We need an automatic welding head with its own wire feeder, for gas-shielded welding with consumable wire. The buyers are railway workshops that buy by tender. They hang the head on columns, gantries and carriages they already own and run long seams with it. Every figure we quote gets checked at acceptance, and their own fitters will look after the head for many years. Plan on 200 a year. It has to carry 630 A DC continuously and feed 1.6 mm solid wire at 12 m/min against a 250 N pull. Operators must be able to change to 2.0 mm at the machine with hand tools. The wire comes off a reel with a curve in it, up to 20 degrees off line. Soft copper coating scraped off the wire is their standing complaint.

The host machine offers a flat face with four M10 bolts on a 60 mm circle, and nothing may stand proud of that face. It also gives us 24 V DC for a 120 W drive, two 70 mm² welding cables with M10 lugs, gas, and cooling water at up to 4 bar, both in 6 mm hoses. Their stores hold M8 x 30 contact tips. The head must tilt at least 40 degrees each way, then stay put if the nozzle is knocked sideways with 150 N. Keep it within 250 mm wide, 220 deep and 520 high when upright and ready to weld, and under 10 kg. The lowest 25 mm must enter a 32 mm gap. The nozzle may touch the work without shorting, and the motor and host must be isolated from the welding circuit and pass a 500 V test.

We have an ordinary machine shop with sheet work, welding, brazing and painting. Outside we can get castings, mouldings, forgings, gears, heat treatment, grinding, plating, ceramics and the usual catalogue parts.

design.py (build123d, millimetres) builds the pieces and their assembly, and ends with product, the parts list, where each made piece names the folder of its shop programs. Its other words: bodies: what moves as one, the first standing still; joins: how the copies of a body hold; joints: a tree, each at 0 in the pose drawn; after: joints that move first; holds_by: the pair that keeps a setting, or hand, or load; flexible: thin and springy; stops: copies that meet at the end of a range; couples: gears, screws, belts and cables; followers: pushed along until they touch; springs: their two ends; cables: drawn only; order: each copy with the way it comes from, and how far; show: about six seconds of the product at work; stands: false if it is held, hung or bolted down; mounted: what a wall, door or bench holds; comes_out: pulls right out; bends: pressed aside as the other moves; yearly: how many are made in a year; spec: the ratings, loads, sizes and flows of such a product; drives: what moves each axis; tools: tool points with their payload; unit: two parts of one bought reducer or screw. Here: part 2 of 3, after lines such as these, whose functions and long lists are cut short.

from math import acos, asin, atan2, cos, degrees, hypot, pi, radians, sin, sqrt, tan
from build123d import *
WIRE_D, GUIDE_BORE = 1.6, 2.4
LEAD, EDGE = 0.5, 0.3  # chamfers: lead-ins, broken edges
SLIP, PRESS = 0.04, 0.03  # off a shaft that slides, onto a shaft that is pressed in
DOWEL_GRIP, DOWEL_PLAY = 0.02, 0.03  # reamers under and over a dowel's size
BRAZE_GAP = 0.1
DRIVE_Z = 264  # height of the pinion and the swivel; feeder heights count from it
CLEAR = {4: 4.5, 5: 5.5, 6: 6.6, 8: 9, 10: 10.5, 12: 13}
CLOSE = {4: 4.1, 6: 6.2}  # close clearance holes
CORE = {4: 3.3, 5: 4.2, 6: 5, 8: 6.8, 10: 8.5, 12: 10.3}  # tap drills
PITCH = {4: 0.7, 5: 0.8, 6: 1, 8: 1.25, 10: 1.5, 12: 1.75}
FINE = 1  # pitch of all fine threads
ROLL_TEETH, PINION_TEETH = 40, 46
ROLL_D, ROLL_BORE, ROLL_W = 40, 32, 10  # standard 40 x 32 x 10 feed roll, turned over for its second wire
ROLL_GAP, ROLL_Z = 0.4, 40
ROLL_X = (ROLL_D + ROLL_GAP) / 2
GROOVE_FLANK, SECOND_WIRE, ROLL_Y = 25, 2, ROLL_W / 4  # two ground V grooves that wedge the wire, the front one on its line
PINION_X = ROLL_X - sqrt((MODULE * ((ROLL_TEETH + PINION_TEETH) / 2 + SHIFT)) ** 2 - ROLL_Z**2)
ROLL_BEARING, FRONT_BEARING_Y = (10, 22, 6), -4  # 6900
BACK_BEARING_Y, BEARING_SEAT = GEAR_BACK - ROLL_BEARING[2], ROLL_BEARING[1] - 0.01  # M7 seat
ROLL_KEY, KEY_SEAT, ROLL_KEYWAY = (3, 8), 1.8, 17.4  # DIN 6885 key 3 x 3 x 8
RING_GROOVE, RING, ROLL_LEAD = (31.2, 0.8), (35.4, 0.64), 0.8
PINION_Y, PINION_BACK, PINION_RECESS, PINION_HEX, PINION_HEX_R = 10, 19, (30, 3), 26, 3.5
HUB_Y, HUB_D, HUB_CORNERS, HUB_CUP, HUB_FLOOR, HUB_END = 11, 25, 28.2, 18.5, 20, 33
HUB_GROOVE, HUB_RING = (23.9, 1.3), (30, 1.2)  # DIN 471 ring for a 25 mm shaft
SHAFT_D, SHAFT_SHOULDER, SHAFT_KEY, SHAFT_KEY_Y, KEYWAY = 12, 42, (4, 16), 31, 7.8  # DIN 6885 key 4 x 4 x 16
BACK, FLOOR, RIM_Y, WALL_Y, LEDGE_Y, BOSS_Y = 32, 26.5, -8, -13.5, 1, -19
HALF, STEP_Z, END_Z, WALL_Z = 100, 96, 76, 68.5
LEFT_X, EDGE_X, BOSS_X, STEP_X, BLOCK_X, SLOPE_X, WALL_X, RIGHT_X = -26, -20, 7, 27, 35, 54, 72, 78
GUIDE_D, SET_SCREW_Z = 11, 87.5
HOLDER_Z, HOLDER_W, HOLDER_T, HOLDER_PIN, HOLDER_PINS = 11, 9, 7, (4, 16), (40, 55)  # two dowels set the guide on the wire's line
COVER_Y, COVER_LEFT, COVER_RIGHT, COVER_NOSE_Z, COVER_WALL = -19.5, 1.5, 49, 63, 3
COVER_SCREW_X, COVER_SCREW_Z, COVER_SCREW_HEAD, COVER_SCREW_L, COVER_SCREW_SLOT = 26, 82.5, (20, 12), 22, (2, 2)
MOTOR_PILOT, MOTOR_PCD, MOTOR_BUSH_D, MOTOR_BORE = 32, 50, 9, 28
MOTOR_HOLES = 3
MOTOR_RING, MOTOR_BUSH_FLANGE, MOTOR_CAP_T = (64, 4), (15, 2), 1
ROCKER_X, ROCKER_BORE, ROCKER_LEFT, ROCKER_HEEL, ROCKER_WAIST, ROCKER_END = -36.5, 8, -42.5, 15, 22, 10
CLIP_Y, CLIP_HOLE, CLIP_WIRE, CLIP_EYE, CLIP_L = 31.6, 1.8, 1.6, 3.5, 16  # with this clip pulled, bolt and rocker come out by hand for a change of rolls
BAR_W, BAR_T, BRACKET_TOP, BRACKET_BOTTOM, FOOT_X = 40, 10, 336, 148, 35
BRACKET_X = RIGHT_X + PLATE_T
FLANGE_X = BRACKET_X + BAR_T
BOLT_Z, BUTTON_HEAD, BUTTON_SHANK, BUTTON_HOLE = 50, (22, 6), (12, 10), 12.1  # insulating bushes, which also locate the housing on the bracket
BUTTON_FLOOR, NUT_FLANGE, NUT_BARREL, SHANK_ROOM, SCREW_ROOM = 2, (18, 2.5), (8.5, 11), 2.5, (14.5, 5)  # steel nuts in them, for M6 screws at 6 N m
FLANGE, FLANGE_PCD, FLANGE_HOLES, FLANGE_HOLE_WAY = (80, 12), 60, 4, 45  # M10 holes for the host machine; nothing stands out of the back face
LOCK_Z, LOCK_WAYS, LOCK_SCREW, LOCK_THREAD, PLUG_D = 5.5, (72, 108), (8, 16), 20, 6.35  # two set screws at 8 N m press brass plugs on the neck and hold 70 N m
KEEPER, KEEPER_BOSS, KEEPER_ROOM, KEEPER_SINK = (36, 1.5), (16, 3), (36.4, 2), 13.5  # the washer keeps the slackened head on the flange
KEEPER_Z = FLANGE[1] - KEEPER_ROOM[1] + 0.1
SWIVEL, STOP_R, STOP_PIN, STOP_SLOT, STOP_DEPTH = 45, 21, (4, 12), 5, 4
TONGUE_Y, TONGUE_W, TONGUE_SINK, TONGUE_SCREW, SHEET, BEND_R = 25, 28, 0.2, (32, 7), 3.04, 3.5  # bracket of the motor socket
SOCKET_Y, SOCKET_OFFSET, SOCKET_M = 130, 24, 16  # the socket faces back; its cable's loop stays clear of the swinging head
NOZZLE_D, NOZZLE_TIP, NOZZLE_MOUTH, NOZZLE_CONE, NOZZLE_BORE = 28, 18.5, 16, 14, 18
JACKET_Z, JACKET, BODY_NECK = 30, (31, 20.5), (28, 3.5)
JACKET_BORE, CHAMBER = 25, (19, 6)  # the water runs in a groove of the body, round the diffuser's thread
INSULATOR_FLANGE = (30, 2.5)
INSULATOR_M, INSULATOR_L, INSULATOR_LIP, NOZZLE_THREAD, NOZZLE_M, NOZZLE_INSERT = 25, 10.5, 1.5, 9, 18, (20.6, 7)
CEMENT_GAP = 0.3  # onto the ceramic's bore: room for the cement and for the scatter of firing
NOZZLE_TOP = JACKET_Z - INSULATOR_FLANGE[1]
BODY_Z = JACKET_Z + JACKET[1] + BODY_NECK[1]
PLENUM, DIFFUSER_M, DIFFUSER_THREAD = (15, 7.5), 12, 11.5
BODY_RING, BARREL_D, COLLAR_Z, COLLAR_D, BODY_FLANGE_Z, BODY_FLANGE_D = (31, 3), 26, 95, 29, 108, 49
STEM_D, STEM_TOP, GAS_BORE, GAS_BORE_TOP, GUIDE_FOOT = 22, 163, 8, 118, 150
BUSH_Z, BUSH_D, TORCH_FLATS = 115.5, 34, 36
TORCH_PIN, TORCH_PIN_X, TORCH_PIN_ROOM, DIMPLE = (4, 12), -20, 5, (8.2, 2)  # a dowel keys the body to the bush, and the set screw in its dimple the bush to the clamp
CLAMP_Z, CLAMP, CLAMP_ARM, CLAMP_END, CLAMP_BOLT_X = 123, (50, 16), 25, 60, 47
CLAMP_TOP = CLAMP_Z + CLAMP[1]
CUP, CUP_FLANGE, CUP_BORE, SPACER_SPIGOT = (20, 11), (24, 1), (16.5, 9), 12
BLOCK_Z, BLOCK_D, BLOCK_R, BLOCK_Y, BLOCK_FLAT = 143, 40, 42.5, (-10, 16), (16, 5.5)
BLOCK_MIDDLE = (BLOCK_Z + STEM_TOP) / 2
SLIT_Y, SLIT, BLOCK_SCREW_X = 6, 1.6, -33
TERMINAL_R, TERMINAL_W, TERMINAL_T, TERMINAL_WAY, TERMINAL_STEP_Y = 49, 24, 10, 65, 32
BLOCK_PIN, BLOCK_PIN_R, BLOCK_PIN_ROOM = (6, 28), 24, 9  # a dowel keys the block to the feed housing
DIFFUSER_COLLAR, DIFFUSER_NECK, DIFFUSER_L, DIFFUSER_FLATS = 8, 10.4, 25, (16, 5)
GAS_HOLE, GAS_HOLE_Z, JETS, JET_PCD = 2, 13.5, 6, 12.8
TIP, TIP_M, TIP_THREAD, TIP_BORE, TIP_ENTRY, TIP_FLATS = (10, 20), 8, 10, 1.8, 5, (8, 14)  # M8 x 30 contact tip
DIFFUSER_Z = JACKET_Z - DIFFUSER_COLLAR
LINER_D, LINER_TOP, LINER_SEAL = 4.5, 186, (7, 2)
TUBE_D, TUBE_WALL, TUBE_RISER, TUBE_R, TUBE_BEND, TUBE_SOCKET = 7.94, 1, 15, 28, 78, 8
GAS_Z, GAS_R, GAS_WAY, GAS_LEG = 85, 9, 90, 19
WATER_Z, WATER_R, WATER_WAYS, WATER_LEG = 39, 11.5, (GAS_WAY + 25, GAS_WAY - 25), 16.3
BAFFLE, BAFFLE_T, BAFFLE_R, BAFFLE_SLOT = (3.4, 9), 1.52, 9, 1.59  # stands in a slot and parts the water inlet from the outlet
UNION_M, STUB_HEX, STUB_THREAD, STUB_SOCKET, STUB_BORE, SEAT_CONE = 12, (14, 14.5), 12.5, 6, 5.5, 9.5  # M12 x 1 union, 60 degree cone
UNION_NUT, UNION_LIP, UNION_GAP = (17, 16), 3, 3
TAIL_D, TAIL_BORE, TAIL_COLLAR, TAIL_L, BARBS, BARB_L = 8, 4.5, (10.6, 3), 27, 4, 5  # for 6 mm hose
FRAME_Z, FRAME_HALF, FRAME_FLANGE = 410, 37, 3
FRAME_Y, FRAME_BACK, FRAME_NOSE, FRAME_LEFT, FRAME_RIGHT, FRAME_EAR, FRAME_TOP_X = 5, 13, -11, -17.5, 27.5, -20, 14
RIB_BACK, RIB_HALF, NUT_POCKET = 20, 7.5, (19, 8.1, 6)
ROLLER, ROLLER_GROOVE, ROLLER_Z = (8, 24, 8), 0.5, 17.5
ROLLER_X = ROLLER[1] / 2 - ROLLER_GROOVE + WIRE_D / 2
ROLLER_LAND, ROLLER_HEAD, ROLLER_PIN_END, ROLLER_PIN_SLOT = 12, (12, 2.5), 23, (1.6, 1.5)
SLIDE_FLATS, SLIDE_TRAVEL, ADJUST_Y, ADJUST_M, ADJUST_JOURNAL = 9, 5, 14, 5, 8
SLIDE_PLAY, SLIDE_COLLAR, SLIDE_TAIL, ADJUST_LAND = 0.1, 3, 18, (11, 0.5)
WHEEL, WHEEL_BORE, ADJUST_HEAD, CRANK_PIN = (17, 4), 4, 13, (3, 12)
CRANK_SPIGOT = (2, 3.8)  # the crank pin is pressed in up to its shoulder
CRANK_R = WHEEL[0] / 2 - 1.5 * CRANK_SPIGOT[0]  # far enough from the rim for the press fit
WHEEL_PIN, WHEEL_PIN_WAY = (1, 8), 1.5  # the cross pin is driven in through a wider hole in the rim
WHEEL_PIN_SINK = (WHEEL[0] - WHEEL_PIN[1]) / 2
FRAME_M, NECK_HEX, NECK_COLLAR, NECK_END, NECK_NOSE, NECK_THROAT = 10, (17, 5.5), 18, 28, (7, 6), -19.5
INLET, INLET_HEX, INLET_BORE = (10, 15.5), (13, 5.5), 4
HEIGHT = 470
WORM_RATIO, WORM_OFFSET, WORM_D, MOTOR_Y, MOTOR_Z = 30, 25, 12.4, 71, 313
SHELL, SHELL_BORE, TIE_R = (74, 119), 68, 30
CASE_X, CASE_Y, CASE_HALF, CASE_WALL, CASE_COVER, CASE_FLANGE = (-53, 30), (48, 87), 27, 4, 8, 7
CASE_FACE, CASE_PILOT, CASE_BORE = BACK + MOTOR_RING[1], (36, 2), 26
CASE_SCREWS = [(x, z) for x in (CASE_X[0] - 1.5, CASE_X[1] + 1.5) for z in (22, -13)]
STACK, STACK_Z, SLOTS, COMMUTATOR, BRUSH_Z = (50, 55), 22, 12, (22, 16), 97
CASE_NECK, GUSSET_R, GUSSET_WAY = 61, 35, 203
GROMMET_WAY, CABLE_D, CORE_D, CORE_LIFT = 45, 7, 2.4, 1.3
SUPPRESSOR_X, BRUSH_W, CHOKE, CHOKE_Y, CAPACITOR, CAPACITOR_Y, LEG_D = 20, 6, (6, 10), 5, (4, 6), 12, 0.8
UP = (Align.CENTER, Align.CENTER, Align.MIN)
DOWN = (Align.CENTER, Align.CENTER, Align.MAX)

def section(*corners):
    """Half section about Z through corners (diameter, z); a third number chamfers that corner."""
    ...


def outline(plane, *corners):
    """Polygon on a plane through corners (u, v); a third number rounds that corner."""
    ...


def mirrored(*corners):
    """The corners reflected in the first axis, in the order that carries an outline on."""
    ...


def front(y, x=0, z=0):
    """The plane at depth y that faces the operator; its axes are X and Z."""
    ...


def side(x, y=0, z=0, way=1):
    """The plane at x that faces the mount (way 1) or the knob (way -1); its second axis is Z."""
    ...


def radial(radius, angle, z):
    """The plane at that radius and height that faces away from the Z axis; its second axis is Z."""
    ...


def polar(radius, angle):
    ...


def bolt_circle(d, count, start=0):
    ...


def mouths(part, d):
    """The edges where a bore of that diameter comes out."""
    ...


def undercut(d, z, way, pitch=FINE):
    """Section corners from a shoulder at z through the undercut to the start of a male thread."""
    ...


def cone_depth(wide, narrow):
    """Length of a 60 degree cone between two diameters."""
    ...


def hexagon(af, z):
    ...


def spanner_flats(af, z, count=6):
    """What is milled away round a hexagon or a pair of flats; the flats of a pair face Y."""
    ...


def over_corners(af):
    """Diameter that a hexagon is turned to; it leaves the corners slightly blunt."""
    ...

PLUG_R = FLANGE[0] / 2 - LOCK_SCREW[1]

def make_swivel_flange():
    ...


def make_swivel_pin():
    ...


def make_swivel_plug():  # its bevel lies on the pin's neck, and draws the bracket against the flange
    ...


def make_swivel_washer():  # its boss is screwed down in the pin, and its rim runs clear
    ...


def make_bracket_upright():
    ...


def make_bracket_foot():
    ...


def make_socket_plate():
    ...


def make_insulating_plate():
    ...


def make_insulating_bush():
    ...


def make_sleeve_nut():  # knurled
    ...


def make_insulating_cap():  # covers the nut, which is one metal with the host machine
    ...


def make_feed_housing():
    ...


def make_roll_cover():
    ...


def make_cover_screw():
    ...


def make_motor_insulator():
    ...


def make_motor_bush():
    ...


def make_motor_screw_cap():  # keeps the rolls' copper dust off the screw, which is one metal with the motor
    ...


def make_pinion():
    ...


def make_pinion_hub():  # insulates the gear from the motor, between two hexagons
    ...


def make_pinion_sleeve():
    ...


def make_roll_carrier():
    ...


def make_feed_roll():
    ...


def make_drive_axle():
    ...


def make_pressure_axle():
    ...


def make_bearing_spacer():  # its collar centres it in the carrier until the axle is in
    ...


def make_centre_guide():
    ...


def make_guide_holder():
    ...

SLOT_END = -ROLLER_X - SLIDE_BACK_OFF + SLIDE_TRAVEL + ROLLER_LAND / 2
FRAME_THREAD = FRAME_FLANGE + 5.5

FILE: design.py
def make_straightener_frame():
    inner, (pocket_w, pocket_y, pocket_h) = FRAME_HALF - FRAME_FLANGE, NUT_POCKET
    plate = [(FRAME_RIGHT, ROLLER_Z + 3), (FRAME_TOP_X, inner, 3.5), (FRAME_TOP_X, FRAME_HALF), (FRAME_EAR, FRAME_HALF), (FRAME_EAR, inner), (FRAME_LEFT, inner, 2.1)]
    flange = [(FRAME_EAR, FRAME_BACK), (FRAME_EAR, -4), (-8, FRAME_NOSE), (8, FRAME_NOSE), (FRAME_TOP_X, -5), (FRAME_TOP_X, FRAME_BACK)]
    with BuildPart() as part:
        extrude(outline(front(FRAME_BACK), *plate, *mirrored(*plate)), FRAME_BACK - FRAME_Y, dir=(0, -1, 0))
        for z in (inner, -FRAME_HALF):
            extrude(outline(Plane.XY.offset(z), *flange), FRAME_FLANGE, dir=(0, 0, 1))
        with Locations(((FRAME_EAR + FRAME_RIGHT) / 2, (FRAME_BACK + RIB_BACK) / 2)):
            Box(FRAME_RIGHT - FRAME_EAR, RIB_BACK - FRAME_BACK, 2 * RIB_HALF)
        with BuildSketch(front(pocket_y)):  # pockets that keep the two nuts from turning
            with GridLocations(0, 2 * inner - pocket_h, 1, 2):
                RectangleRounded(pocket_w, pocket_h, 2.5)
        extrude(amount=pocket_y - FRAME_Y, mode=Mode.SUBTRACT)
        with Locations(*[front(ROLLER[2] / 2, ROLLER_X, z) for z in (ROLLER_Z, -ROLLER_Z)]):
            Cylinder(ROLLER_LAND / 2, FRAME_Y - ROLLER[2] / 2, align=DOWN)
            Hole(ROLLER[0] / 2)
        half = SLIDE_FLATS / 2
        slot = outline(front(RIB_BACK), (SLOT_END, half, 2.5), (FRAME_EAR, half), (FRAME_EAR, -half), (SLOT_END, -half, 2.5))
        extrude(slot, RIB_BACK - FRAME_Y, dir=(0, -1, 0), mode=Mode.SUBTRACT)
        with Locations(side(FRAME_RIGHT, ADJUST_Y)):
            Hole(ADJUST_JOURNAL / 2, FRAME_RIGHT - FRAME_EAR)
        with Locations((0, 0, FRAME_HALF), (0, 0, -inner)):
            Hole(FRAME_M / 2 + 0.1, FRAME_FLANGE)
    return part.part


def make_roller_pin():
    shank, seat, step = ROLLER[0] - 0.01, ROLLER[2] / 2, 0.5 - FRAME_BACK
    top = seat + ROLLER_HEAD[1]
    with BuildPart() as part:
        revolve(section((0, top), (ROLLER_HEAD[0], top, LEAD), (ROLLER_HEAD[0], seat), (shank, seat), (shank, step, EDGE), *undercut(6, step, -1), (6, -ROLLER_PIN_END, 0.7), (0, -ROLLER_PIN_END)), Axis.Z)
        with Locations((0, 0, -ROLLER_PIN_END)):  # a screwdriver holds the pin while its nut is drawn up
            Box(ROLLER[0], *ROLLER_PIN_SLOT, align=UP, mode=Mode.SUBTRACT)
    return part.part


def make_roller_slide():  # its collar and its long tail hold it square to the frame
    stud, seat, near, far = ROLLER[0] - 0.01, ROLLER[2] / 2, SLIDE_PLAY - FRAME_Y, -RIB_BACK - SLIDE_PLAY
    groove, top, end = seat + 0.8, seat + 2.2, far - SLIDE_COLLAR
    with BuildPart() as part:
        revolve(section((0, top), (stud, top, LEAD), (stud, groove), (6, groove), (6, seat), (stud, seat), (stud, -seat), (ROLLER_LAND, -seat), (ROLLER_LAND, far), (0, far)), Axis.Z)
        extrude(spanner_flats(SLIDE_FLATS - SLIDE_PLAY, near, 2), far - near, mode=Mode.SUBTRACT)
        with BuildSketch(Plane.XY.offset(end)):
            with Locations((-ROLLER_LAND / 2, 0)):
                RectangleRounded(ROLLER_LAND / 2 + SLIDE_TAIL, ROLLER_LAND + 1, 2, align=(Align.MIN, Align.CENTER))
        extrude(amount=SLIDE_COLLAR)
        with Locations(side(ROLLER_LAND / 2, 0, -ADJUST_Y)):
            CounterBoreHole(ADJUST_M / 2, CLEAR[ADJUST_M] / 2, ROLLER_LAND / 2)
    return part.part


ADJUST_X = FRAME_RIGHT + 0.1
ADJUST_STEP, ADJUST_NECK = ADJUST_X - SLOT_END - 3, ADJUST_X - FRAME_EAR


def make_adjusting_screw():  # its head is knurled, and bears on a small land
    journal, seat, end, (land, lift) = ADJUST_JOURNAL - SLIP, WHEEL_BORE - SLIP, ADJUST_NECK + WHEEL[1] + 0.5, ADJUST_LAND
    with BuildPart() as part:
        revolve(section((0, ADJUST_HEAD), (WHEEL[0], ADJUST_HEAD, LEAD), (WHEEL[0], lift, EDGE), (land, lift), (land, 0), (journal, 0), (journal, -ADJUST_STEP, LEAD), (ADJUST_M, -ADJUST_STEP),
                        (ADJUST_M, -ADJUST_NECK), (seat, -ADJUST_NECK), (seat, -end, EDGE), (0, -end)), Axis.Z)
        with Locations(side(0, 0, -ADJUST_NECK - WHEEL[1] / 2)):
            Hole(WHEEL_PIN[0] / 2)
    return part.part


def make_crank_wheel():
    d, t = WHEEL
    with BuildPart() as part:
        revolve(section((WHEEL_BORE, 0, EDGE), (d, 0, EDGE), (d, t, EDGE), (8, t), (WHEEL_BORE + 1, t - 0.5), (WHEEL_BORE, t - 0.5)), Axis.Z)
        with Locations((0, CRANK_R)):
            Hole(CRANK_SPIGOT[0] / 2)
        with Locations(*[radial(d / 2, way, t / 2) for way in (0, 180)]):
            CounterBoreHole(WHEEL_PIN[0] / 2, WHEEL_PIN_WAY / 2, WHEEL_PIN_SINK, d / 2)
    return part.part


def make_crank_pin():
    (d, length), spigot, end = CRANK_PIN, CRANK_SPIGOT[0] + DOWEL_GRIP, -CRANK_SPIGOT[1]
    with BuildPart() as part:
        revolve(section((0, end), (spigot, end, EDGE), (spigot, 0), (d, 0), (d, length, EDGE), (0, length)), Axis.Z)
    return part.part


def make_neck():
    (af, t), (nose, nose_l), shank = NECK_HEX, NECK_NOSE, GUIDE_D - SLIP
    seat = FRAME_Z - FRAME_HALF - DRIVE_Z - HALF
    top, end = seat + FRAME_THREAD, -NECK_END - nose_l
    with BuildPart() as part:
        revolve(section((INLET_BORE, top, 1), (FRAME_M, top, 0.7), *undercut(FRAME_M, seat, 1)[::-1], (NECK_COLLAR - 1, seat, EDGE), (NECK_COLLAR - 1, t), (over_corners(af), t, LEAD), (over_corners(af), 0, LEAD),
                        (shank, 0), (shank, -NECK_END, LEAD), (nose, -NECK_END), (nose, end, LEAD), (GUIDE_BORE, end), (GUIDE_BORE, NECK_THROAT - 0.5), (INLET_BORE, NECK_THROAT)), Axis.Z)
        extrude(spanner_flats(af, 0), t, mode=Mode.SUBTRACT)
    return part.part


def make_inlet_tube():
    (d, length), (af, t), end = INLET, INLET_HEX, -FRAME_THREAD - WASHER[10][2]
    with BuildPart() as part:
        revolve(section((INLET_BORE, t + length, 1.5), (d, t + length, LEAD), (d, t), (over_corners(af), t, 0.8), (over_corners(af), 0, LEAD), *undercut(FRAME_M, 0, -1), (FRAME_M, end, 0.7), (INLET_BORE, end)), Axis.Z)
        extrude(spanner_flats(af, 0), t, mode=Mode.SUBTRACT)
    return part.part


# Torch


BODY_NOSE = JACKET_Z - BODY_Z
BODY_THREAD = (BODY_NOSE + PLENUM[1], BODY_NOSE + PLENUM[1] + DIFFUSER_THREAD)


def make_torch_body():
    water, ring, collar, flange, seat, top, bore_top, foot = (z - BODY_Z for z in (WATER_Z, BODY_Z + BODY_RING[1], COLLAR_Z, BODY_FLANGE_Z, BUSH_Z, STEM_TOP, GAS_BORE_TOP, GUIDE_FOOT))
    stem, hole, gland, land = STEM_D - SLIP, LINER_D + 0.2, foot - LINER_SEAL[1], JACKET_BORE - BRAZE_GAP
    (root, width), (neck, neck_l), (start, end), core = CHAMBER, BODY_NECK, BODY_THREAD, DIFFUSER_M - FINE
    with BuildPart() as part:
        revolve(section((PLENUM[0], BODY_NOSE), (land, BODY_NOSE, LEAD), (land, water - width / 2), (root, water - width / 2), (root, water + width / 2), (land, water + width / 2),
                        (land, -neck_l), (neck, -neck_l), (neck, 0), (BODY_RING[0], 0, EDGE), (BODY_RING[0], ring - 1), (BODY_RING[0] - 2, ring), (BARREL_D, ring),
                        (BARREL_D, collar), (COLLAR_D, collar, EDGE), (COLLAR_D, flange), (BODY_FLANGE_D, flange, EDGE), (BODY_FLANGE_D, seat, EDGE), (stem, seat), (stem, top, LEAD),
                        (GUIDE_D, top, LEAD), (GUIDE_D, foot), (LINER_SEAL[0], foot, EDGE), (LINER_SEAL[0], gland), (hole, gland), (hole, bore_top), (GAS_BORE, bore_top - 1),
                        (GAS_BORE, end + 2.5), (core, end + 2.5), (core, end), (DIFFUSER_M, end), (DIFFUSER_M, start), (PLENUM[0], start)), Axis.Z)
        extrude(spanner_flats(TORCH_FLATS, flange, 2), seat - flange, mode=Mode.SUBTRACT)
        with Locations(radial(BARREL_D / 2, GAS_WAY, GAS_Z - BODY_Z)):
            CounterBoreHole(STUB_BORE / 2, TUBE_SOCKET / 2, BARREL_D / 2 - GAS_R, BARREL_D / 2)
        with Locations(*[radial(WATER_R, way, water) for way in WATER_WAYS]):  # the water tubes stop on these seats, 2 mm off the groove's floor
            Cylinder(TUBE_SOCKET / 2, width, align=UP, mode=Mode.SUBTRACT)
        with BuildSketch(radial(BAFFLE_R, GAS_WAY, water)):
            SlotCenterToCenter(BAFFLE[1], BAFFLE_SLOT, rotation=90)
        extrude(amount=width, mode=Mode.SUBTRACT)
        with Locations((TORCH_PIN_X, 0, seat)):
            Hole((TORCH_PIN[0] - DOWEL_GRIP) / 2, seat - flange)
    return part.part


def make_torch_bush():
    t, sleeve, top = CLAMP_Z - BUSH_Z, BUSH_D - SLIP, CLAMP_TOP - BUSH_Z - 0.5
    with BuildPart() as part:
        revolve(section((STEM_D, 0, LEAD), (CLAMP[0], 0, EDGE), (CLAMP[0], t, EDGE), (sleeve, t), (sleeve, top, LEAD), (STEM_D, top, EDGE)), Axis.Z)
        extrude(spanner_flats(TORCH_FLATS, 0, 2), t, mode=Mode.SUBTRACT)
        with Locations((TORCH_PIN_X, 0)):
            Cylinder(CLOSE[TORCH_PIN[0]] / 2, TORCH_PIN_ROOM, align=UP, mode=Mode.SUBTRACT)
        with Locations(front(-BUSH_D / 2, z=t + CLAMP[1] / 2)):
            Hole(DIMPLE[0] / 2, DIMPLE[1])
    return part.part


def make_torch_washer():
    t = BLOCK_Z - CLAMP_TOP
    with BuildPart() as part:
        revolve(section((STEM_D + 0.2, 0), (CLAMP[0], 0, EDGE), (CLAMP[0], t, EDGE), (STEM_D + 0.2, t)), Axis.Z)
    return part.part


def make_current_block():
    t, (near, far) = STEM_TOP - BLOCK_Z, BLOCK_Y
    with BuildPart() as part:
        with BuildSketch() as plan:
            Circle(BLOCK_R)
            add(outline(Plane.XY, (0, near), (0, far), (-BLOCK_R, far), (-BLOCK_R, near)), mode=Mode.INTERSECT)
            Circle(BLOCK_D / 2)
            with Locations(polar(TERMINAL_R / 2, TERMINAL_WAY)):
                SlotCenterToCenter(TERMINAL_R, TERMINAL_W, rotation=TERMINAL_WAY)
            fillet(plan.vertices().filter_by(lambda v: abs(hypot(v.X, v.Y) - BLOCK_D / 2) < 0.01 and (v.X < 0 or v.Y > 1)), 3.5)
        extrude(amount=t)
        Hole(STEM_D / 2)
        chamfer(mouths(part, STEM_D), EDGE)
        with Locations((0, -BLOCK_FLAT[0], t)):
            Box(BLOCK_D, BLOCK_D, BLOCK_FLAT[1], align=(Align.CENTER, Align.MAX, Align.MAX), mode=Mode.SUBTRACT)
        with Locations((0, SLIT_Y)):
            Box(BLOCK_R, SLIT, t, align=(Align.MAX, Align.CENTER, Align.MIN), mode=Mode.SUBTRACT)
        with Locations(Plane((BLOCK_SCREW_X, far, t / 2), z_dir=(0, 1, 0))):
            CounterBoreHole(8 / 2, CLEAR[8] / 2, far - SLIT_Y)
        with Locations((0, TERMINAL_STEP_Y, 0), (0, TERMINAL_STEP_Y, t)):
            Box(2 * TERMINAL_R, TERMINAL_R, t - TERMINAL_T, align=(Align.CENTER, Align.MIN, Align.CENTER), mode=Mode.SUBTRACT)
        with Locations(polar(TERMINAL_R, TERMINAL_WAY)):
            Hole(CLEAR[10] / 2)
        with Locations(polar(BLOCK_PIN_R, TERMINAL_WAY)):
            Hole((BLOCK_PIN[0] - DOWEL_GRIP) / 2)
    return part.part


def make_nozzle_insulator():  # leads the nozzle's heat to the cooled body; cemented into the nozzle's thread, its lip lies between the insert and the torch body
    (flange, t), lip, bore = INSULATOR_FLANGE, NOZZLE_M + 0.4, NOZZLE_INSERT[0] + CEMENT_GAP
    with BuildPart() as part:
        revolve(section((lip, t), (flange, t, EDGE), (flange, 0, EDGE), *undercut(INSULATOR_M, 0, -1), (INSULATOR_M, -INSULATOR_L, 0.7), (bore, -INSULATOR_L, EDGE),
                        (bore, t - INSULATOR_LIP), (lip, t - INSULATOR_LIP)), Axis.Z)
    return part.part


def make_nozzle_insert():  # knurled as a key for the cement; the nozzle screws onto the diffuser by it
    d, length = NOZZLE_INSERT
    with BuildPart() as part:
        revolve(section((NOZZLE_M, 0), (d, 0, EDGE), (d, -length), (NOZZLE_M, -length)), Axis.Z)
    return part.part


def make_water_jacket():
    d, length = JACKET
    with BuildPart() as part:
        revolve(section((JACKET_BORE, 0), (d, 0, EDGE), (d, length, EDGE), (JACKET_BORE, length)), Axis.Z)
        with Locations(*[radial(d / 2, way, WATER_Z - JACKET_Z) for way in WATER_WAYS]):
            Hole(TUBE_SOCKET / 2, d / 4)
    return part.part


def make_gas_nozzle():
    thread = NOZZLE_TOP - NOZZLE_THREAD
    with BuildPart() as part:
        revolve(section((NOZZLE_MOUTH, 0), (NOZZLE_TIP - 1, 0), (NOZZLE_TIP + 0.5, 1.2), (NOZZLE_D, NOZZLE_CONE), (NOZZLE_D, NOZZLE_TOP, EDGE),
                        (INSULATOR_M, NOZZLE_TOP), (INSULATOR_M, thread), (INSULATOR_M + 0.2, thread), (INSULATOR_M + 0.2, thread - 2), (NOZZLE_BORE, thread - 2),
                        (NOZZLE_BORE, NOZZLE_CONE), (NOZZLE_MOUTH, 5)), Axis.Z)
    return part.part


DIFFUSER_SPIGOT = DIFFUSER_COLLAR + PLENUM[1]


def make_diffuser():  # its collar seats on the cooled body; the gas passes the cross holes, the plenum and the jets
    with BuildPart() as part:
        revolve(section((TIP_M, 0), (NOZZLE_M, 0, 0.7), (NOZZLE_M, DIFFUSER_COLLAR, LEAD), (DIFFUSER_NECK, DIFFUSER_COLLAR), (DIFFUSER_NECK, DIFFUSER_SPIGOT), (DIFFUSER_M, DIFFUSER_SPIGOT + 0.8),
                        (DIFFUSER_M, DIFFUSER_L, 0.7), (CORE[TIP_M], DIFFUSER_L, LEAD), (CORE[TIP_M], TIP_THREAD + 2), (TIP_M, TIP_THREAD + 2)), Axis.Z)
        extrude(spanner_flats(DIFFUSER_FLATS[0], 0, 2), DIFFUSER_FLATS[1], mode=Mode.SUBTRACT)
        with Locations(front(0, z=GAS_HOLE_Z), side(0, z=GAS_HOLE_Z)):
            Hole(GAS_HOLE / 2)
        with Locations((0, 0, DIFFUSER_COLLAR)), PolarLocations(JET_PCD / 2, JETS):
            Hole(GAS_HOLE / 2, DIFFUSER_COLLAR)
    return part.part


def make_contact_tip():  # its entry cone centres the liner and leads the wire in
    d, length = TIP
    with BuildPart() as part:
        revolve(section((TIP_BORE, -length), (d - 5, -length), (d, 7 - length), (d, 0, EDGE), *undercut(TIP_M, 0, 1, PITCH[8]), (TIP_M, TIP_THREAD, 0.8), (TIP_ENTRY, TIP_THREAD),
                        (TIP_BORE, TIP_THREAD - cone_depth(TIP_ENTRY, TIP_BORE))), Axis.Z)
        extrude(spanner_flats(TIP_FLATS[0], -length, 2), TIP_FLATS[1], mode=Mode.SUBTRACT)
    return part.part


TUBE_TURN = Vector(TUBE_R * sin(radians(TUBE_BEND)), 0, TUBE_R * (1 - cos(radians(TUBE_BEND))))
TUBE_WAY = Vector(cos(radians(TUBE_BEND)), 0, sin(radians(TUBE_BEND)))
TUBE_END = TUBE_TURN + TUBE_WAY * TUBE_RISER
STUB_TOP = STUB_HEX[1] + STUB_THREAD
TAIL_Z = STUB_HEX[1] + UNION_GAP + UNION_NUT[1] - UNION_LIP


def bent_tube(leg):
    """The bend starts at the origin; the leg runs back from it to the torch."""
    with BuildPart() as part:
        with BuildLine() as path:
            Line((-leg, 0, 0), (0, 0, 0))
            TangentArc((0, 0, 0), TUBE_TURN, tangent=(1, 0, 0))
            Line(TUBE_TURN, TUBE_END)
        with BuildSketch(Plane.YZ.offset(-leg)):
            Circle(TUBE_D / 2)
            Circle(TUBE_D / 2 - TUBE_WALL, mode=Mode.SUBTRACT)
        sweep(path=path.line)
    return part.part


def make_gas_tube():
    return bent_tube(GAS_LEG)


def make_water_tube():
    return bent_tube(WATER_LEG)


def make_water_baffle():
    with BuildPart() as part:
        Box(*BAFFLE, BAFFLE_T, align=(Align.MIN, Align.CENTER, Align.MIN))
    return part.part


def make_union_stub():
    af, t = STUB_HEX
    with BuildPart() as part:
        revolve(section((TUBE_SOCKET, 0, EDGE), (over_corners(af), 0, LEAD), (over_corners(af), t, LEAD), *undercut(UNION_M, t, 1), (UNION_M, STUB_TOP, 0.7), (SEAT_CONE, STUB_TOP),
                        (STUB_BORE, STUB_TOP - cone_depth(SEAT_CONE, STUB_BORE)), (STUB_BORE, STUB_SOCKET), (TUBE_SOCKET, STUB_SOCKET)), Axis.Z)
        extrude(spanner_flats(af, 0), t, mode=Mode.SUBTRACT)
    return part.part


def make_union_nut():
    af, length = UNION_NUT
    floor = length - UNION_LIP
    with BuildPart() as part:
        revolve(section((UNION_M, 0), (over_corners(af), 0, 0.8), (over_corners(af), length, 0.8), (TAIL_D + 0.3, length), (TAIL_D + 0.3, floor), (UNION_M - FINE, floor),
                        (UNION_M - FINE, floor - 3), (UNION_M, floor - 3)), Axis.Z)
        extrude(spanner_flats(af, 0), length, mode=Mode.SUBTRACT)
    return part.part


def make_hose_tail():
    collar, t = TAIL_COLLAR
    mouth = STUB_TOP - TAIL_Z
    barbs = [corner for k in range(BARBS, 0, -1) for corner in ((TAIL_D - 1, TAIL_L - k * BARB_L - 1), (TAIL_D - 1, TAIL_L - k * BARB_L), (TAIL_D, TAIL_L - k * BARB_L), (TAIL_D, TAIL_L - k * BARB_L + 0.5))]
    with BuildPart() as part:
        revolve(section((TAIL_BORE, mouth - cone_depth(SEAT_CONE, 6.5)), (6.5, mouth - cone_depth(SEAT_CONE, 6.5)), (SEAT_CONE, mouth), (SEAT_CONE, -t), (collar, -t), (collar, 0, EDGE),
                        (TAIL_D, 0), (TAIL_D, UNION_LIP + 1), *barbs, (TAIL_D - 1, TAIL_L), (TAIL_BORE, TAIL_L)), Axis.Z)
    return part.part


# Standard parts

CAP = {4: (7, 4, 3), 5: (8.5, 5, 4)}  # head, height, key
BUTTON = {6: (10.5, 3.3, 4), 8: (14, 4.4, 5)}
MOTOR_SCREW, MOTOR_SCREW_COLLAR = (6, 25), (13.6, 1.2)  # ISO 7380-2
HEX = {8: (13, 5.3), 10: (16, 6.4)}  # across flats, height
WASHER = {6: (6.4, 12, 1.6), 8: (8.4, 16, 1.6), 10: (10.5, 20, 2)}
LARGE_WASHER, DISHED_WASHER = (6.4, 18, 1.6), (6.4, 14, 1.5)
SPRING_WASHER = {8: (8.1, 14.8, 2), 10: (10.2, 18.1, 2.2)}  # DIN 127 B, drawn pressed flat
LOCK_NUT, NYLON_COLLAR = (6, 10, 5.2), (9.4, 8, 1.8)


def cap_screw(d, length):
    head, height, key = CAP[d]
    with BuildPart() as part:
        revolve(section((0, -length), (d, -length, 0.12 * min(d, 5)), (d, 0), (head, 0), (head, height, height / 10), (0, height)), Axis.Z)
        extrude(hexagon(key, height), -0.55 * height, mode=Mode.SUBTRACT)
    return part.part


def button_screw(d, length):
    head, height, key = BUTTON[d]
    with BuildPart() as part:
        revolve(section((0, -length), (d, -length, 0.6), (d, 0), (head, 0), (head, height), (0, height)), Axis.Z)
        fillet(part.edges().group_by(Axis.Z)[-1].filter_by(GeomType.CIRCLE), 0.8 * height)
        extrude(hexagon(key, height), -0.6 * height, mode=Mode.SUBTRACT)
    return part.part


def make_motor_screw():  # its collar reaches past the housing's hole, so the bush's flange is squeezed and not punched
    d, (collar, t) = MOTOR_SCREW[0], MOTOR_SCREW_COLLAR
    with BuildPart() as part:
        add(button_screw(*MOTOR_SCREW))
        revolve(section((d, 0), (collar, 0), (collar, t, EDGE), (d, t)), Axis.Z)
    return part.part


def countersunk_screw(d, length):
    with BuildPart() as part:
        revolve(section((0, -length), (d, -length, 0.4), (d, -0.62 * d), (2.24 * d, 0), (0, 0)), Axis.Z)
        extrude(hexagon(0.625 * d, 0), -0.44 * d, mode=Mode.SUBTRACT)
    return part.part


def hex_bolt(d, length):
    af, height = HEX[d]
    with BuildPart() as part:
        revolve(section((0, -length), (d, -length, 0.6), (d, 0), (af, 0), (1.16 * af, 1), (1.16 * af, height - 1), (af, height), (0, height)), Axis.Z)
        extrude(spanner_flats(af, 0), height, mode=Mode.SUBTRACT)
    return part.part


def hex_nut(d, af, height):
    with BuildPart() as part:
        revolve(section((d, 0), (af, 0), (1.16 * af, 1), (1.16 * af, height - 1), (af, height), (d, height)), Axis.Z)
        extrude(spanner_flats(af, 0), height, mode=Mode.SUBTRACT)
    return part.part


def lock_nut():
    (d, _, height), (foot, top, collar) = LOCK_NUT, NYLON_COLLAR
    with BuildPart() as part:
        add(hex_nut(*LOCK_NUT))
        revolve(section((d, height), (foot, height), (top, height + collar), (d, height + collar)), Axis.Z)
    return part.part


def set_screw(d, length):
    with BuildPart() as part:
        revolve(section((0, -length), (d, -length, 0.6), (d, 0), (0, 0)), Axis.Z)
        extrude(hexagon(d / 2, 0), -0.39 * length, mode=Mode.SUBTRACT)
    return part.part


def dowel(d, length):
    with BuildPart() as part:
        revolve(section((0, 0), (d, 0, d / 10), (d, length, d / 10), (0, length)), Axis.Z)
    return part.part


def ring(bore, outside, width, edge=0):
    with BuildPart() as part:
        Cylinder(outside / 2, width, align=UP)
        if edge:
            chamfer(part.edges().filter_by(GeomType.CIRCLE), edge)
        Hole(bore / 2)
    return part.part


def inner_ring(bore, outside, width):
    with BuildPart() as part:
        revolve(section((bore, 0, EDGE), (bore + 0.32 * (outside - bore), 0), (bore + 0.32 * (outside - bore), width), (bore, width, EDGE)), Axis.Z)
    return part.part


def outer_ring(bore, outside, width):
    return ring(bore + 0.37 * (outside - bore), outside, width, EDGE)


def open_ring(bore, outside, width, gap):
    with BuildPart() as part:
        add(ring(bore, outside, width))
        Box(outside, gap, 2 * width, align=(Align.MIN, Align.CENTER, Align.CENTER), mode=Mode.SUBTRACT)
    return part.part


def make_r_clip():
    """The straight leg lies along Y, in the bolt's cross hole; the other leg bows round the bolt."""
    bow, waist = (ROCKER_BORE - SLIP + CLIP_WIRE) / 2, 50
    with BuildPart() as part:
        with BuildLine() as path:
            leg = Line((0, -CLIP_L / 2), (0, CLIP_L))
            eye = JernArc(leg @ 1, leg % 1, CLIP_EYE, 200)
            clasp = CenterArc((0, 0), bow, 180 - waist, 2 * waist)
            Spline(eye @ 1, clasp @ 0, tangents=(eye % 1, clasp % 0))
            JernArc(clasp @ 1, clasp % 1, CLIP_EYE, -80)
        with BuildSketch(Plane(leg @ 0, z_dir=leg % 0)):
            Circle(CLIP_WIRE / 2)
        sweep(path=path.wire())
    return part.part


def parallel_key(width, length):
    with BuildPart() as part:
        with BuildSketch():
            SlotOverall(length, width, rotation=90)
        extrude(amount=width)
    return part.part


def make_o_ring():
    with BuildPart() as part:
        Torus((LINER_D + 1.5) / 2, 1.5 / 2)
    return part.part


def make_welding_wire():
    with BuildPart() as part:
        Cylinder(WIRE_D / 2, HEIGHT - 2, align=UP)
    return part.part


def make_roller_rim():
    half, d = ROLLER[2] / 2, ROLLER[1]
    with BuildPart() as part:
        revolve(section((20, -half), (d, -half, EDGE), (d, half, EDGE), (20, half)), Axis.Z)
        Torus(ROLLER_X + (SECOND_WIRE - WIRE_D) / 2, SECOND_WIRE / 2, mode=Mode.SUBTRACT)  # round enough for both wires
    return part.part


def make_roller_cage():
    inner, outer, waist = 14.5, 20, 16
    with BuildPart() as part:
        revolve(section((inner, -3.5), (outer, -3.5), (outer, -2), (waist, -2), (waist, 2), (outer, 2), (outer, 3.5), (inner, 3.5)), Axis.Z)
    return part.part


def make_motor_socket():
    with BuildPart() as part:
        revolve(section((10, 13), (12, 13, LEAD), (12, 3), (20, 3), (20, 0), (SOCKET_M, 0), (SOCKET_M, -14), (13, -15), (13, -30, 1), (CABLE_D, -30), (CABLE_D, -18), (0, -18), (0, 4), (10, 4)), Axis.Z)
        with Locations((0, 0, 4)), PolarLocations(2.9, 4, start_angle=45):
            Cylinder(0.75, 7, align=UP)
        with Locations((0, 4.6, 4)):
            Box(2, 1.5, 9, align=UP)
    return part.part


# Gearmotor. The gearbox's parts lie about the output shaft, the motor's about the foot of its shell.

SHELL_Z = MOTOR_Z - DRIVE_Z
WORM_BEARING, WORM_BEARING_Z = (10, 26, 8), -10
END_BEARING, END_BEARING_Z = (8, 22, 7), (-70, 113)
OUTPUT_BEARING, OUTPUT_BEARING_Y = (15, 32, 9), (50, 84)
CASE_BACK = CASE_Y[1] + CASE_COVER


def make_gearbox_case():
    (left, right), (near, far), wall = CASE_X, CASE_Y, CASE_WALL
    flange_z, worm = SHELL_Z - CASE_FLANGE, (-WORM_OFFSET, MOTOR_Y)
    with BuildPart() as part:
        with BuildSketch(front(far, (left + right) / 2)):
            RectangleRounded(right - left, 2 * CASE_HALF, 3)
        extrude(amount=far - near)
        with Locations((*worm, CASE_HALF)):
            Cylinder(CASE_NECK / 2, flange_z - CASE_HALF, align=UP)
        with BuildSketch(Plane((*worm, flange_z))):
            Circle(SHELL[0] / 2)
            with Locations(Rot(0, 0, GUSSET_WAY) * Pos(GUSSET_R - 2, 0)):
                Rectangle(10, SHELL[0], align=(Align.MIN, Align.CENTER), mode=Mode.SUBTRACT)
        extrude(amount=CASE_FLANGE)
        with Locations((*worm, SHELL_Z)):
            Cylinder(SHELL_BORE / 2, 3, align=UP)
        with Locations((left, near, CASE_HALF - 3)):
            Box(-left, 12, SHELL_Z - CASE_HALF + 3, align=Align.MIN)
        with Locations((left / 2, near, CASE_HALF + 9.5)):
            Box(-left, 3, 4)
        gusset = Plane(Vector(*worm, SHELL_Z) + polar(GUSSET_R, GUSSET_WAY), x_dir=polar(1, GUSSET_WAY + 90), z_dir=polar(1, GUSSET_WAY))
        extrude(outline(gusset, (-11, 0), (11, 0), (11, -15)), 6, dir=-gusset.z_dir)
        with Locations(front(near)):
            Cylinder(MOTOR_RING[0] / 2 - 1, near - CASE_FACE, align=UP)
            Cylinder(CASE_PILOT[0] / 2 - SLIP / 2, near - CASE_FACE + CASE_PILOT[1], align=UP)
        with Locations(*[front(far, x, z) for x, z in CASE_SCREWS]):
            Cylinder(4.5, 14, align=UP)
        # the gear room, the seats of the bearings and the seal, and the tapped holes
        with BuildSketch(front(far, (left + right) / 2, 4)):
            RectangleRounded(right - left - 2 * wall, 2 * CASE_HALF - 2 * wall - 8, 6)
        with BuildSketch(front(far)):
            Circle(CASE_HALF - wall)
        extrude(amount=far - OUTPUT_BEARING_Y[0] - OUTPUT_BEARING[2], mode=Mode.SUBTRACT)
        with Locations(front(CASE_FACE)):
            Hole(CASE_BORE / 2, far - CASE_FACE)
            with PolarLocations(MOTOR_PCD / 2, MOTOR_HOLES):
                Hole(6 / 2, 16)
        with Locations(front(OUTPUT_BEARING_Y[0])):
            Cylinder(OUTPUT_BEARING[1] / 2, OUTPUT_BEARING[2], align=DOWN, mode=Mode.SUBTRACT)
        with Locations((*worm, SHELL_Z + 3)):
            CounterBoreHole(END_BEARING[1] / 2, WORM_BEARING[1] / 2, 3 - WORM_BEARING_Z, 3 - END_BEARING_Z[0])
            with GridLocations(0, 2 * TIE_R, 1, 2):
                Hole(5 / 2, 9)
        with Locations(*[front(far, x, z) for x, z in CASE_SCREWS]):
            Hole(4 / 2, 10)
    return part.part

def make_gearbox_cover():
    left, right = CASE_X
    with BuildPart() as part:
        with BuildSketch(front(CASE_BACK)):
            with Locations(((left + right) / 2, 0)):
                RectangleRounded(right - left, 2 * CASE_HALF, 3)
            with Locations(*CASE_SCREWS):
                Circle(4.5)
        extrude(amount=CASE_COVER)
        with Locations(front(OUTPUT_BEARING_Y[1] - 2)):
            Cylinder(20, CASE_BACK + 8 - OUTPUT_BEARING_Y[1], align=DOWN)
        with Locations(front(CASE_Y[1], left + 5, 6)):  # grease filler
            Box(16, 17, CASE_COVER + 3, align=DOWN)
        extrude(front(CASE_BACK + 3, left + 5, 6) * hexagon(15, 0).rotate(Axis.Z, 30), 10, dir=(0, 1, 0))
        with Locations(*[front(CASE_BACK, (left + right) / 2, z) for z in (-18, 0, 18)]):  # ribs
            Box(right - left, 3, 6, align=DOWN)
        with Locations(*[front(CASE_BACK, x, 0) for x in (left + 1.5, right - 1.5)]):
            Box(3, 39, 6, align=DOWN)
        with Locations(*[front(CASE_BACK, x, z) for x, z in CASE_SCREWS]):
            Cylinder(4.5, 6, align=DOWN, mode=Mode.SUBTRACT)
        with Locations(front(OUTPUT_BEARING_Y[1] - 2)):
            Hole(OUTPUT_BEARING[1] / 2, OUTPUT_BEARING[2] + 2)
            Hole(12, OUTPUT_BEARING[2] + 4)
        with Locations(*[front(CASE_BACK, x, z) for x, z in CASE_SCREWS]):
            Hole(CLEAR[4] / 2)
    return part.part


def make_output_shaft():
    journal, end, tip = OUTPUT_BEARING[0], OUTPUT_BEARING_Y[1] + OUTPUT_BEARING[2], HUB_FLOOR + 0.5
    first, second = OUTPUT_BEARING_Y[0] + OUTPUT_BEARING[2], OUTPUT_BEARING_Y[1]
    with BuildPart() as part:
        revolve(section((6, -tip), (SHAFT_D - 0.01, -tip, LEAD), (SHAFT_D - 0.01, -SHAFT_SHOULDER), (journal, -SHAFT_SHOULDER), (journal, -first), (18, -first), (18, -second),
                        (journal, -second), (journal, -end), (0, -end), (0, -tip - 14), (6, -tip - 14)), Axis.Z)
        with BuildSketch(side(KEYWAY - SHAFT_KEY[0] - 0.3, 0, -SHAFT_KEY_Y)):
            SlotOverall(SHAFT_KEY[1], SHAFT_KEY[0], rotation=90)
        extrude(amount=SHAFT_KEY[0], mode=Mode.SUBTRACT)
    return part.part


def make_armature_shaft():
    end, foot, top = END_BEARING[0], END_BEARING_Z[0], END_BEARING_Z[1]
    worm, collar = foot + END_BEARING[2], WORM_BEARING_Z + WORM_BEARING[2]
    with BuildPart() as part:
        revolve(section((0, foot + 0.5), (end, foot + 0.5), (end, worm), (WORM_D, worm), (WORM_D, 14 - SHELL_Z), (10, 14 - SHELL_Z), (10, collar), (12, collar), (12, top),
                        (end, top), (end, top + END_BEARING[2]), (0, top + END_BEARING[2])), Axis.Z)
    return part.part


def winding_slots():
    with BuildSketch(Plane.XY.offset(STACK_Z)) as sketch:
        with PolarLocations(17, SLOTS):
            SlotOverall(12, 4.5)
    return sketch.sketch


def make_armature_stack():
    with BuildPart() as part:
        with Locations((0, 0, STACK_Z)):
            Cylinder(STACK[0] / 2, STACK[1], align=UP)
        Hole(12 / 2)
        extrude(winding_slots(), STACK[1], mode=Mode.SUBTRACT)
    return part.part


def make_armature_winding():
    with BuildPart() as part:
        extrude(winding_slots(), STACK[1])
        for z, way in ((STACK_Z, -1), (STACK_Z + STACK[1], 1)):
            revolve(section((18, z), (47, z), (47, z + way * 12, 5), (18, z + way * 12)), Axis.Z)
    return part.part


def make_field_magnet():
    with BuildPart() as part:
        revolve(section((STACK[0] + 2, STACK_Z - 5), (SHELL_BORE, STACK_Z - 5), (SHELL_BORE, STACK_Z + STACK[1] + 5), (STACK[0] + 2, STACK_Z + STACK[1] + 5)), Axis.Z, 130)
    return part.part


def make_motor_shell():
    with BuildPart() as part:
        add(ring(SHELL_BORE, *SHELL))
        with Locations(Plane((*polar(SHELL[0] / 2, GROMMET_WAY), BRUSH_Z), z_dir=polar(1, GROMMET_WAY))):
            Hole(10 / 2, 6)
    return part.part


def make_motor_end_cap():
    top, seat = SHELL[1], END_BEARING_Z[1]
    with BuildPart() as part:
        revolve(section((END_BEARING[1], seat), (SHELL_BORE, seat), (SHELL_BORE, top), (SHELL[0], top), (SHELL[0], top + 1.5, LEAD), (30, top + 1.5), (24, top + 5), (15, top + 5), (15, top + 11, LEAD),
                        (0, top + 11), (0, top + 3), (16, top + 3), (16, seat + END_BEARING[2]), (END_BEARING[1], seat + END_BEARING[2])), Axis.Z)
        with Locations((0, TIE_R, top), (0, -TIE_R, top)):
            Hole(CLEAR[5] / 2)
    return part.part


def make_brush_holder():
    with BuildPart() as part:
        with Locations((0, 0, BRUSH_Z + 5)):
            add(ring(COMMUTATOR[0] + 4, 52, END_BEARING_Z[1] - BRUSH_Z - 5))
        with Locations((19.5, 0, BRUSH_Z), (-19.5, 0, BRUSH_Z)):
            Box(13, 10, 12)
        with Locations((0, 0, BRUSH_Z)):
            Box(48, BRUSH_W, 8, mode=Mode.SUBTRACT)
        with Locations(*[front(0, x, BRUSH_Z) for x in (SUPPRESSOR_X, -SUPPRESSOR_X)]):
            Hole(LEG_D / 2)
    return part.part


def make_brush_choke():  # 4 uH in series, between a brush and its core of the cable
    d, end = CHOKE[0], CHOKE_Y + CHOKE[1]
    with BuildPart() as part:
        revolve(section((0, BRUSH_W / 2), (LEG_D, BRUSH_W / 2), (LEG_D, CHOKE_Y), (d, CHOKE_Y, LEAD), (d, end, LEAD), (0, end)), Axis.Z)
    return part.part


def make_brush_capacitor():  # 4.7 nF, one leg on a brush and the other on the shell
    d, end, shell = CAPACITOR[0], CAPACITOR_Y + CAPACITOR[1], sqrt((SHELL_BORE / 2) ** 2 - (SUPPRESSOR_X + LEG_D / 2) ** 2)
    with BuildPart() as part:
        revolve(section((0, BRUSH_W / 2), (LEG_D, BRUSH_W / 2), (LEG_D, CAPACITOR_Y), (d, CAPACITOR_Y, LEAD), (d, end, LEAD), (LEG_D, end), (LEG_D, shell), (0, shell)), Axis.Z)
    return part.part


def make_carbon_brush():
    with BuildPart() as part:
        Box(24, BRUSH_W, 8, align=(Align.MIN, Align.CENTER, Align.CENTER))
        Hole(COMMUTATOR[0] / 2)
    return part.part


def make_grommet():
    with BuildPart() as part:
        revolve(section((CABLE_D, -5.5), (13, -5.5), (13, -3.7), (10, -3.7), (10, 0), (13, 0), (10, 10), (CABLE_D, 10)), Axis.Z)
    return part.part


# Places


def meshing(phase, teeth, mate_teeth, toward):
    """Turn of a gear that meshes with one turned by phase, and lies from it toward that angle."""
    return toward + 180 - 180 / mate_teeth - (phase - toward) * teeth / mate_teeth


def turn(angle):
    return Rot(0, 0, angle)


def up(z):
    return Pos(0, 0, z)


def on_front(y, x=0, z=0):
    """On a shaft that points to the operator; z counts from the drive's centre."""
    return front(y, x, DRIVE_Z + z).location


def on_back(y, x=0, z=0):
    return on_front(y, x, z) * Rot(180, 0, 0)


def on_side(x, y=0, z=0, way=1):
    return side(x, y, DRIVE_Z + z, way).location


DRIVE_TURNS = [meshing(0, PINION_TEETH, ROLL_TEETH, degrees(atan2(z, ROLL_X - PINION_X))) for z in (ROLL_Z, -ROLL_Z)]
ROLL_TURNS = DRIVE_TURNS + [meshing(phase, ROLL_TEETH, ROLL_TEETH, 180) for phase in DRIVE_TURNS]
ROLL_CENTRES = [(x, z) for x in (ROLL_X, -ROLL_X) for z in (ROLL_Z, -ROLL_Z)]
ROLLS = [on_front(0, x, z) * turn(angle) for (x, z), angle in zip(ROLL_CENTRES, ROLL_TURNS)]
ROLL_BEARINGS = [on_front(y + ROLL_BEARING[2], x, z) for x, z in ROLL_CENTRES for y in (FRONT_BEARING_Y, BACK_BEARING_Y)]
FRAME_UP = FRAME_Z - DRIVE_Z
ROLLER_CENTRES = [(ROLLER_X, FRAME_UP + ROLLER_Z), (ROLLER_X, FRAME_UP - ROLLER_Z), (-ROLLER_X, FRAME_UP)]
ROLLERS = [on_front(0, x, z) for x, z in ROLLER_CENTRES]
PORTS = [(GAS_WAY, GAS_R + GAS_LEG, GAS_Z), *[(way, WATER_R + WATER_LEG, WATER_Z) for way in WATER_WAYS]]
TUBES = [turn(way) * Pos(radius, 0, z) for way, radius, z in PORTS]
UNIONS = [tube * Plane(TUBE_END - TUBE_WAY * STUB_SOCKET, x_dir=(0, 1, 0), z_dir=TUBE_WAY).location for tube in TUBES]
MOTOR_X = PINION_X - WORM_OFFSET
MOTOR, GEARBOX, OUTPUT = Pos(MOTOR_X, MOTOR_Y, MOTOR_Z), Pos(PINION_X, 0, DRIVE_Z), on_front(0, PINION_X)
MOTOR_SCREWS = [OUTPUT * Pos(*hole, -FLOOR) for hole in bolt_circle(MOTOR_PCD, MOTOR_HOLES)]
CUP_FLOOR = Pos(CLAMP_BOLT_X, 0, CLAMP_Z + CUP_BORE[1] - CUP_FLANGE[1]) * Rot(180, 0, 0)
TERMINAL = Pos(*polar(TERMINAL_R, TERMINAL_WAY), BLOCK_MIDDLE)
TERMINAL_FACES = [TERMINAL * Rot(angle, 0, 0) * up(TERMINAL_T / 2) for angle in (0, 180)]
LINER_Z = DIFFUSER_Z + TIP_THREAD - cone_depth(TIP_ENTRY, LINER_D)
TONGUE_X, SCREW_SEAT_X = FLANGE_X + FLANGE[1] - TONGUE_SINK, FLANGE_X - SCREW_ROOM[1]
SOCKET_X = TONGUE_X - SOCKET_OFFSET
LOCKS = [on_side(FLANGE_X) * radial(PLUG_R, way, LOCK_Z).location for way in LOCK_WAYS]
SUPPRESSORS = [MOTOR * front(0, x, BRUSH_Z).location for x in (SUPPRESSOR_X, -SUPPRESSOR_X)]
GROMMET = Plane(Vector(MOTOR_X, MOTOR_Y, MOTOR_Z + BRUSH_Z) + polar(SHELL[0] / 2, GROMMET_WAY), z_dir=polar(1, GROMMET_WAY))

if __name__ == "__main__":
    carrier, roll, spacer, roll_key = make_roll_carrier(), make_feed_roll(), make_bearing_spacer(), parallel_key(*ROLL_KEY)
    roll_ring, roll_inner, roll_outer = open_ring(RING_GROOVE[0], *RING, 3), inner_ring(*ROLL_BEARING), outer_ring(*ROLL_BEARING)
    stub, union_nut, tail = make_union_stub(), make_union_nut(), make_hose_tail()
    cover_screw, frame_nut = make_cover_screw(), hex_nut(FRAME_M, 16, 5)
    assembly = Compound(children=[
        on_side(FLANGE_X) * make_swivel_flange(),  # Swivel flange-1
        on_side(TONGUE_X) * make_socket_plate(),  # Socket plate-1
        *[on_side(TONGUE_X, TONGUE_SCREW[0], way * TONGUE_SCREW[1]) * countersunk_screw(4, 8) for way in (1, -1)],  # Plate screw
        on_back(SOCKET_Y, SOCKET_X) * make_motor_socket(),  # Motor socket-1
        on_front(SOCKET_Y - SHEET, SOCKET_X) * turn(30) * hex_nut(SOCKET_M, 24, 8),  # Socket nut-1
        on_side(BRACKET_X, way=-1) * make_bracket_upright(),  # Bracket upright-1
        Pos(CLAMP_BOLT_X, 0, BRACKET_BOTTOM) * make_bracket_foot(),  # Bracket foot-1
        on_side(FLANGE_X) * make_swivel_pin(),  # Swivel pin-1
        on_side(FLANGE_X + STOP_DEPTH - 0.5, 0, -STOP_R, -1) * dowel(*STOP_PIN),  # Stop pin-1
        on_side(FLANGE_X + KEEPER_Z) * make_swivel_washer(),  # Swivel washer-1
        on_side(FLANGE_X + KEEPER_Z + KEEPER[1]) * countersunk_screw(6, 16),  # Washer screw-1
        *[place * make_swivel_plug() for place in LOCKS],  # Swivel plug
        *[place * up(LOCK_SCREW[1]) * set_screw(*LOCK_SCREW) for place in LOCKS],  # Swivel set screw
        on_side(RIGHT_X) * make_insulating_plate(),  # Insulating plate-1
        *[on_side(WALL_X, 0, z) * make_insulating_bush() for z in (BOLT_Z, -BOLT_Z)],  # Insulating bush
        *[on_side(WALL_X - BUTTON_FLOOR, 0, z) * make_sleeve_nut() for z in (BOLT_Z, -BOLT_Z)],  # Sleeve nut
        *[on_side(WALL_X - BUTTON_HEAD[1], 0, z) * make_insulating_cap() for z in (BOLT_Z, -BOLT_Z)],  # Insulating cap
        *[on_side(SCREW_SEAT_X, 0, z) * ring(*DISHED_WASHER) for z in (BOLT_Z, -BOLT_Z)],  # Bracket lock washer
        *[on_side(SCREW_SEAT_X + DISHED_WASHER[2], 0, z) * button_screw(6, 16) for z in (BOLT_Z, -BOLT_Z)],  # Bracket screw
        up(DRIVE_Z) * make_feed_housing(),  # Feed housing-1
        on_front(RIM_Y) * make_roll_cover(),  # Roll cover-1
        *[on_front(COVER_Y, COVER_SCREW_X, z) * turn(angle) * cover_screw for z, angle in ((COVER_SCREW_Z, -20), (-COVER_SCREW_Z, 90))],  # Cover screw
        on_front(BACK, PINION_X) * make_motor_insulator(),  # Motor insulator-1
        *[place * make_motor_bush() for place in MOTOR_SCREWS],  # Motor bush
        *[place * up(MOTOR_BUSH_FLANGE[1]) * make_motor_screw() for place in MOTOR_SCREWS],  # Motor screw
        *[place * up(MOTOR_BUSH_FLANGE[1]) * make_motor_screw_cap() for place in MOTOR_SCREWS],  # Motor screw cap
        GEARBOX * make_gearbox_case(),  # Gearbox case-1
        GEARBOX * make_gearbox_cover(),  # Gearbox cover-1
        *[on_back(CASE_BACK, PINION_X + x, z) * cap_screw(4, 16) for x, z in CASE_SCREWS],  # Gearbox screw
        OUTPUT * make_output_shaft(),  # Output shaft-1
        OUTPUT * side(KEYWAY - SHAFT_KEY[0] - 0.3, 0, -SHAFT_KEY_Y).location * parallel_key(*SHAFT_KEY),  # Shaft key-1
        on_front(MOTOR_Y + 7, PINION_X) * ring(18, 2 * WORM_OFFSET - WORM_D - 0.2, 14, 1),  # Worm wheel-1
        on_front(OUTPUT_BEARING_Y[0] - 0.5, PINION_X) * ring(OUTPUT_BEARING[0] + 0.05, CASE_BORE, 7),  # Shaft seal-1
        *[on_back(y, PINION_X) * inner_ring(*OUTPUT_BEARING) for y in OUTPUT_BEARING_Y],  # Output bearing inner
        *[on_back(y, PINION_X) * outer_ring(*OUTPUT_BEARING) for y in OUTPUT_BEARING_Y],  # Output bearing outer
        MOTOR * make_motor_shell(),  # Motor shell-1
        MOTOR * make_motor_end_cap(),  # Motor end cap-1
        *[MOTOR * Pos(0, y, SHELL[1] + 1.5) * cap_screw(5, 125) for y in (TIE_R, -TIE_R)],  # Tie screw
        *[MOTOR * turn(angle) * make_field_magnet() for angle in (-65, 115)],  # Field magnet
        MOTOR * make_brush_holder(),  # Brush holder-1
        *[MOTOR * up(BRUSH_Z) * turn(angle) * make_carbon_brush() for angle in (0, 180)],  # Carbon brush
        *[place * Rot(180, 0, 0) * make_brush_choke() for place in SUPPRESSORS],  # Brush choke
        *[place * make_brush_capacitor() for place in SUPPRESSORS],  # Brush capacitor
        GROMMET.location * make_grommet(),  # Grommet-1
        MOTOR * make_armature_shaft(),  # Armature shaft-1
        MOTOR * make_armature_stack(),  # Armature stack-1
        MOTOR * make_armature_winding(),  # Armature winding-1
        MOTOR * up(BRUSH_Z - COMMUTATOR[1] / 2) * ring(12, *COMMUTATOR),  # Commutator-1
        MOTOR * up(WORM_BEARING_Z) * inner_ring(*WORM_BEARING),  # Worm bearing inner-1
        MOTOR * up(WORM_BEARING_Z) * outer_ring(*WORM_BEARING),  # Worm bearing outer-1
        *[MOTOR * up(z) * inner_ring(*END_BEARING) for z in END_BEARING_Z],  # End bearing inner
        *[MOTOR * up(z) * outer_ring(*END_BEARING) for z in END_BEARING_Z],  # End bearing outer
        OUTPUT * make_pinion(),  # Pinion-1
        OUTPUT * make_pinion_hub(),  # Pinion hub-1
        OUTPUT * make_pinion_sleeve(),  # Pinion sleeve-1
        on_back(PINION_BACK + 0.05, PINION_X) * open_ring(HUB_GROOVE[0], *HUB_RING, 4),  # Pinion ring-1
        on_front(HUB_FLOOR, PINION_X) * ring(*LARGE_WASHER),  # Pinion washer-1
        on_front(HUB_FLOOR - LARGE_WASHER[2], PINION_X) * ring(*DISHED_WASHER),  # Pinion lock washer-1
        on_front(HUB_FLOOR - LARGE_WASHER[2] - DISHED_WASHER[2], PINION_X) * button_screw(6, 12),  # Pinion screw-1
        *[place * carrier for place in ROLLS],  # Roll carrier
        *[place * up(-ROLL_Y) * roll for place in ROLLS],  # Feed roll
        *[place * side(ROLL_BORE / 2 - KEY_SEAT, 0, -ROLL_Y).location * roll_key for place in ROLLS],  # Roll key
        *[place * up(ROLL_W / 2 - ROLL_Y + 0.05) * turn(180) * roll_ring for place in ROLLS],  # Retaining ring
        *[place * roll_inner for place in ROLL_BEARINGS],  # Roll bearing inner
        *[place * roll_outer for place in ROLL_BEARINGS],  # Roll bearing outer
        *[on_front(BACK_BEARING_Y, x, z) * spacer for x, z in ROLL_CENTRES],  # Bearing spacer
        *[on_front(0, x, z) * make_drive_axle() for x, z in ROLL_CENTRES[:2]],  # Drive axle
        *[on_front(0, x, z) * make_pressure_axle() for x, z in ROLL_CENTRES[2:]],  # Pressure axle
        up(DRIVE_Z) * make_centre_guide(),  # Centre guide-1
        up(DRIVE_Z + HOLDER_Z) * make_guide_holder(),  # Guide holder-1
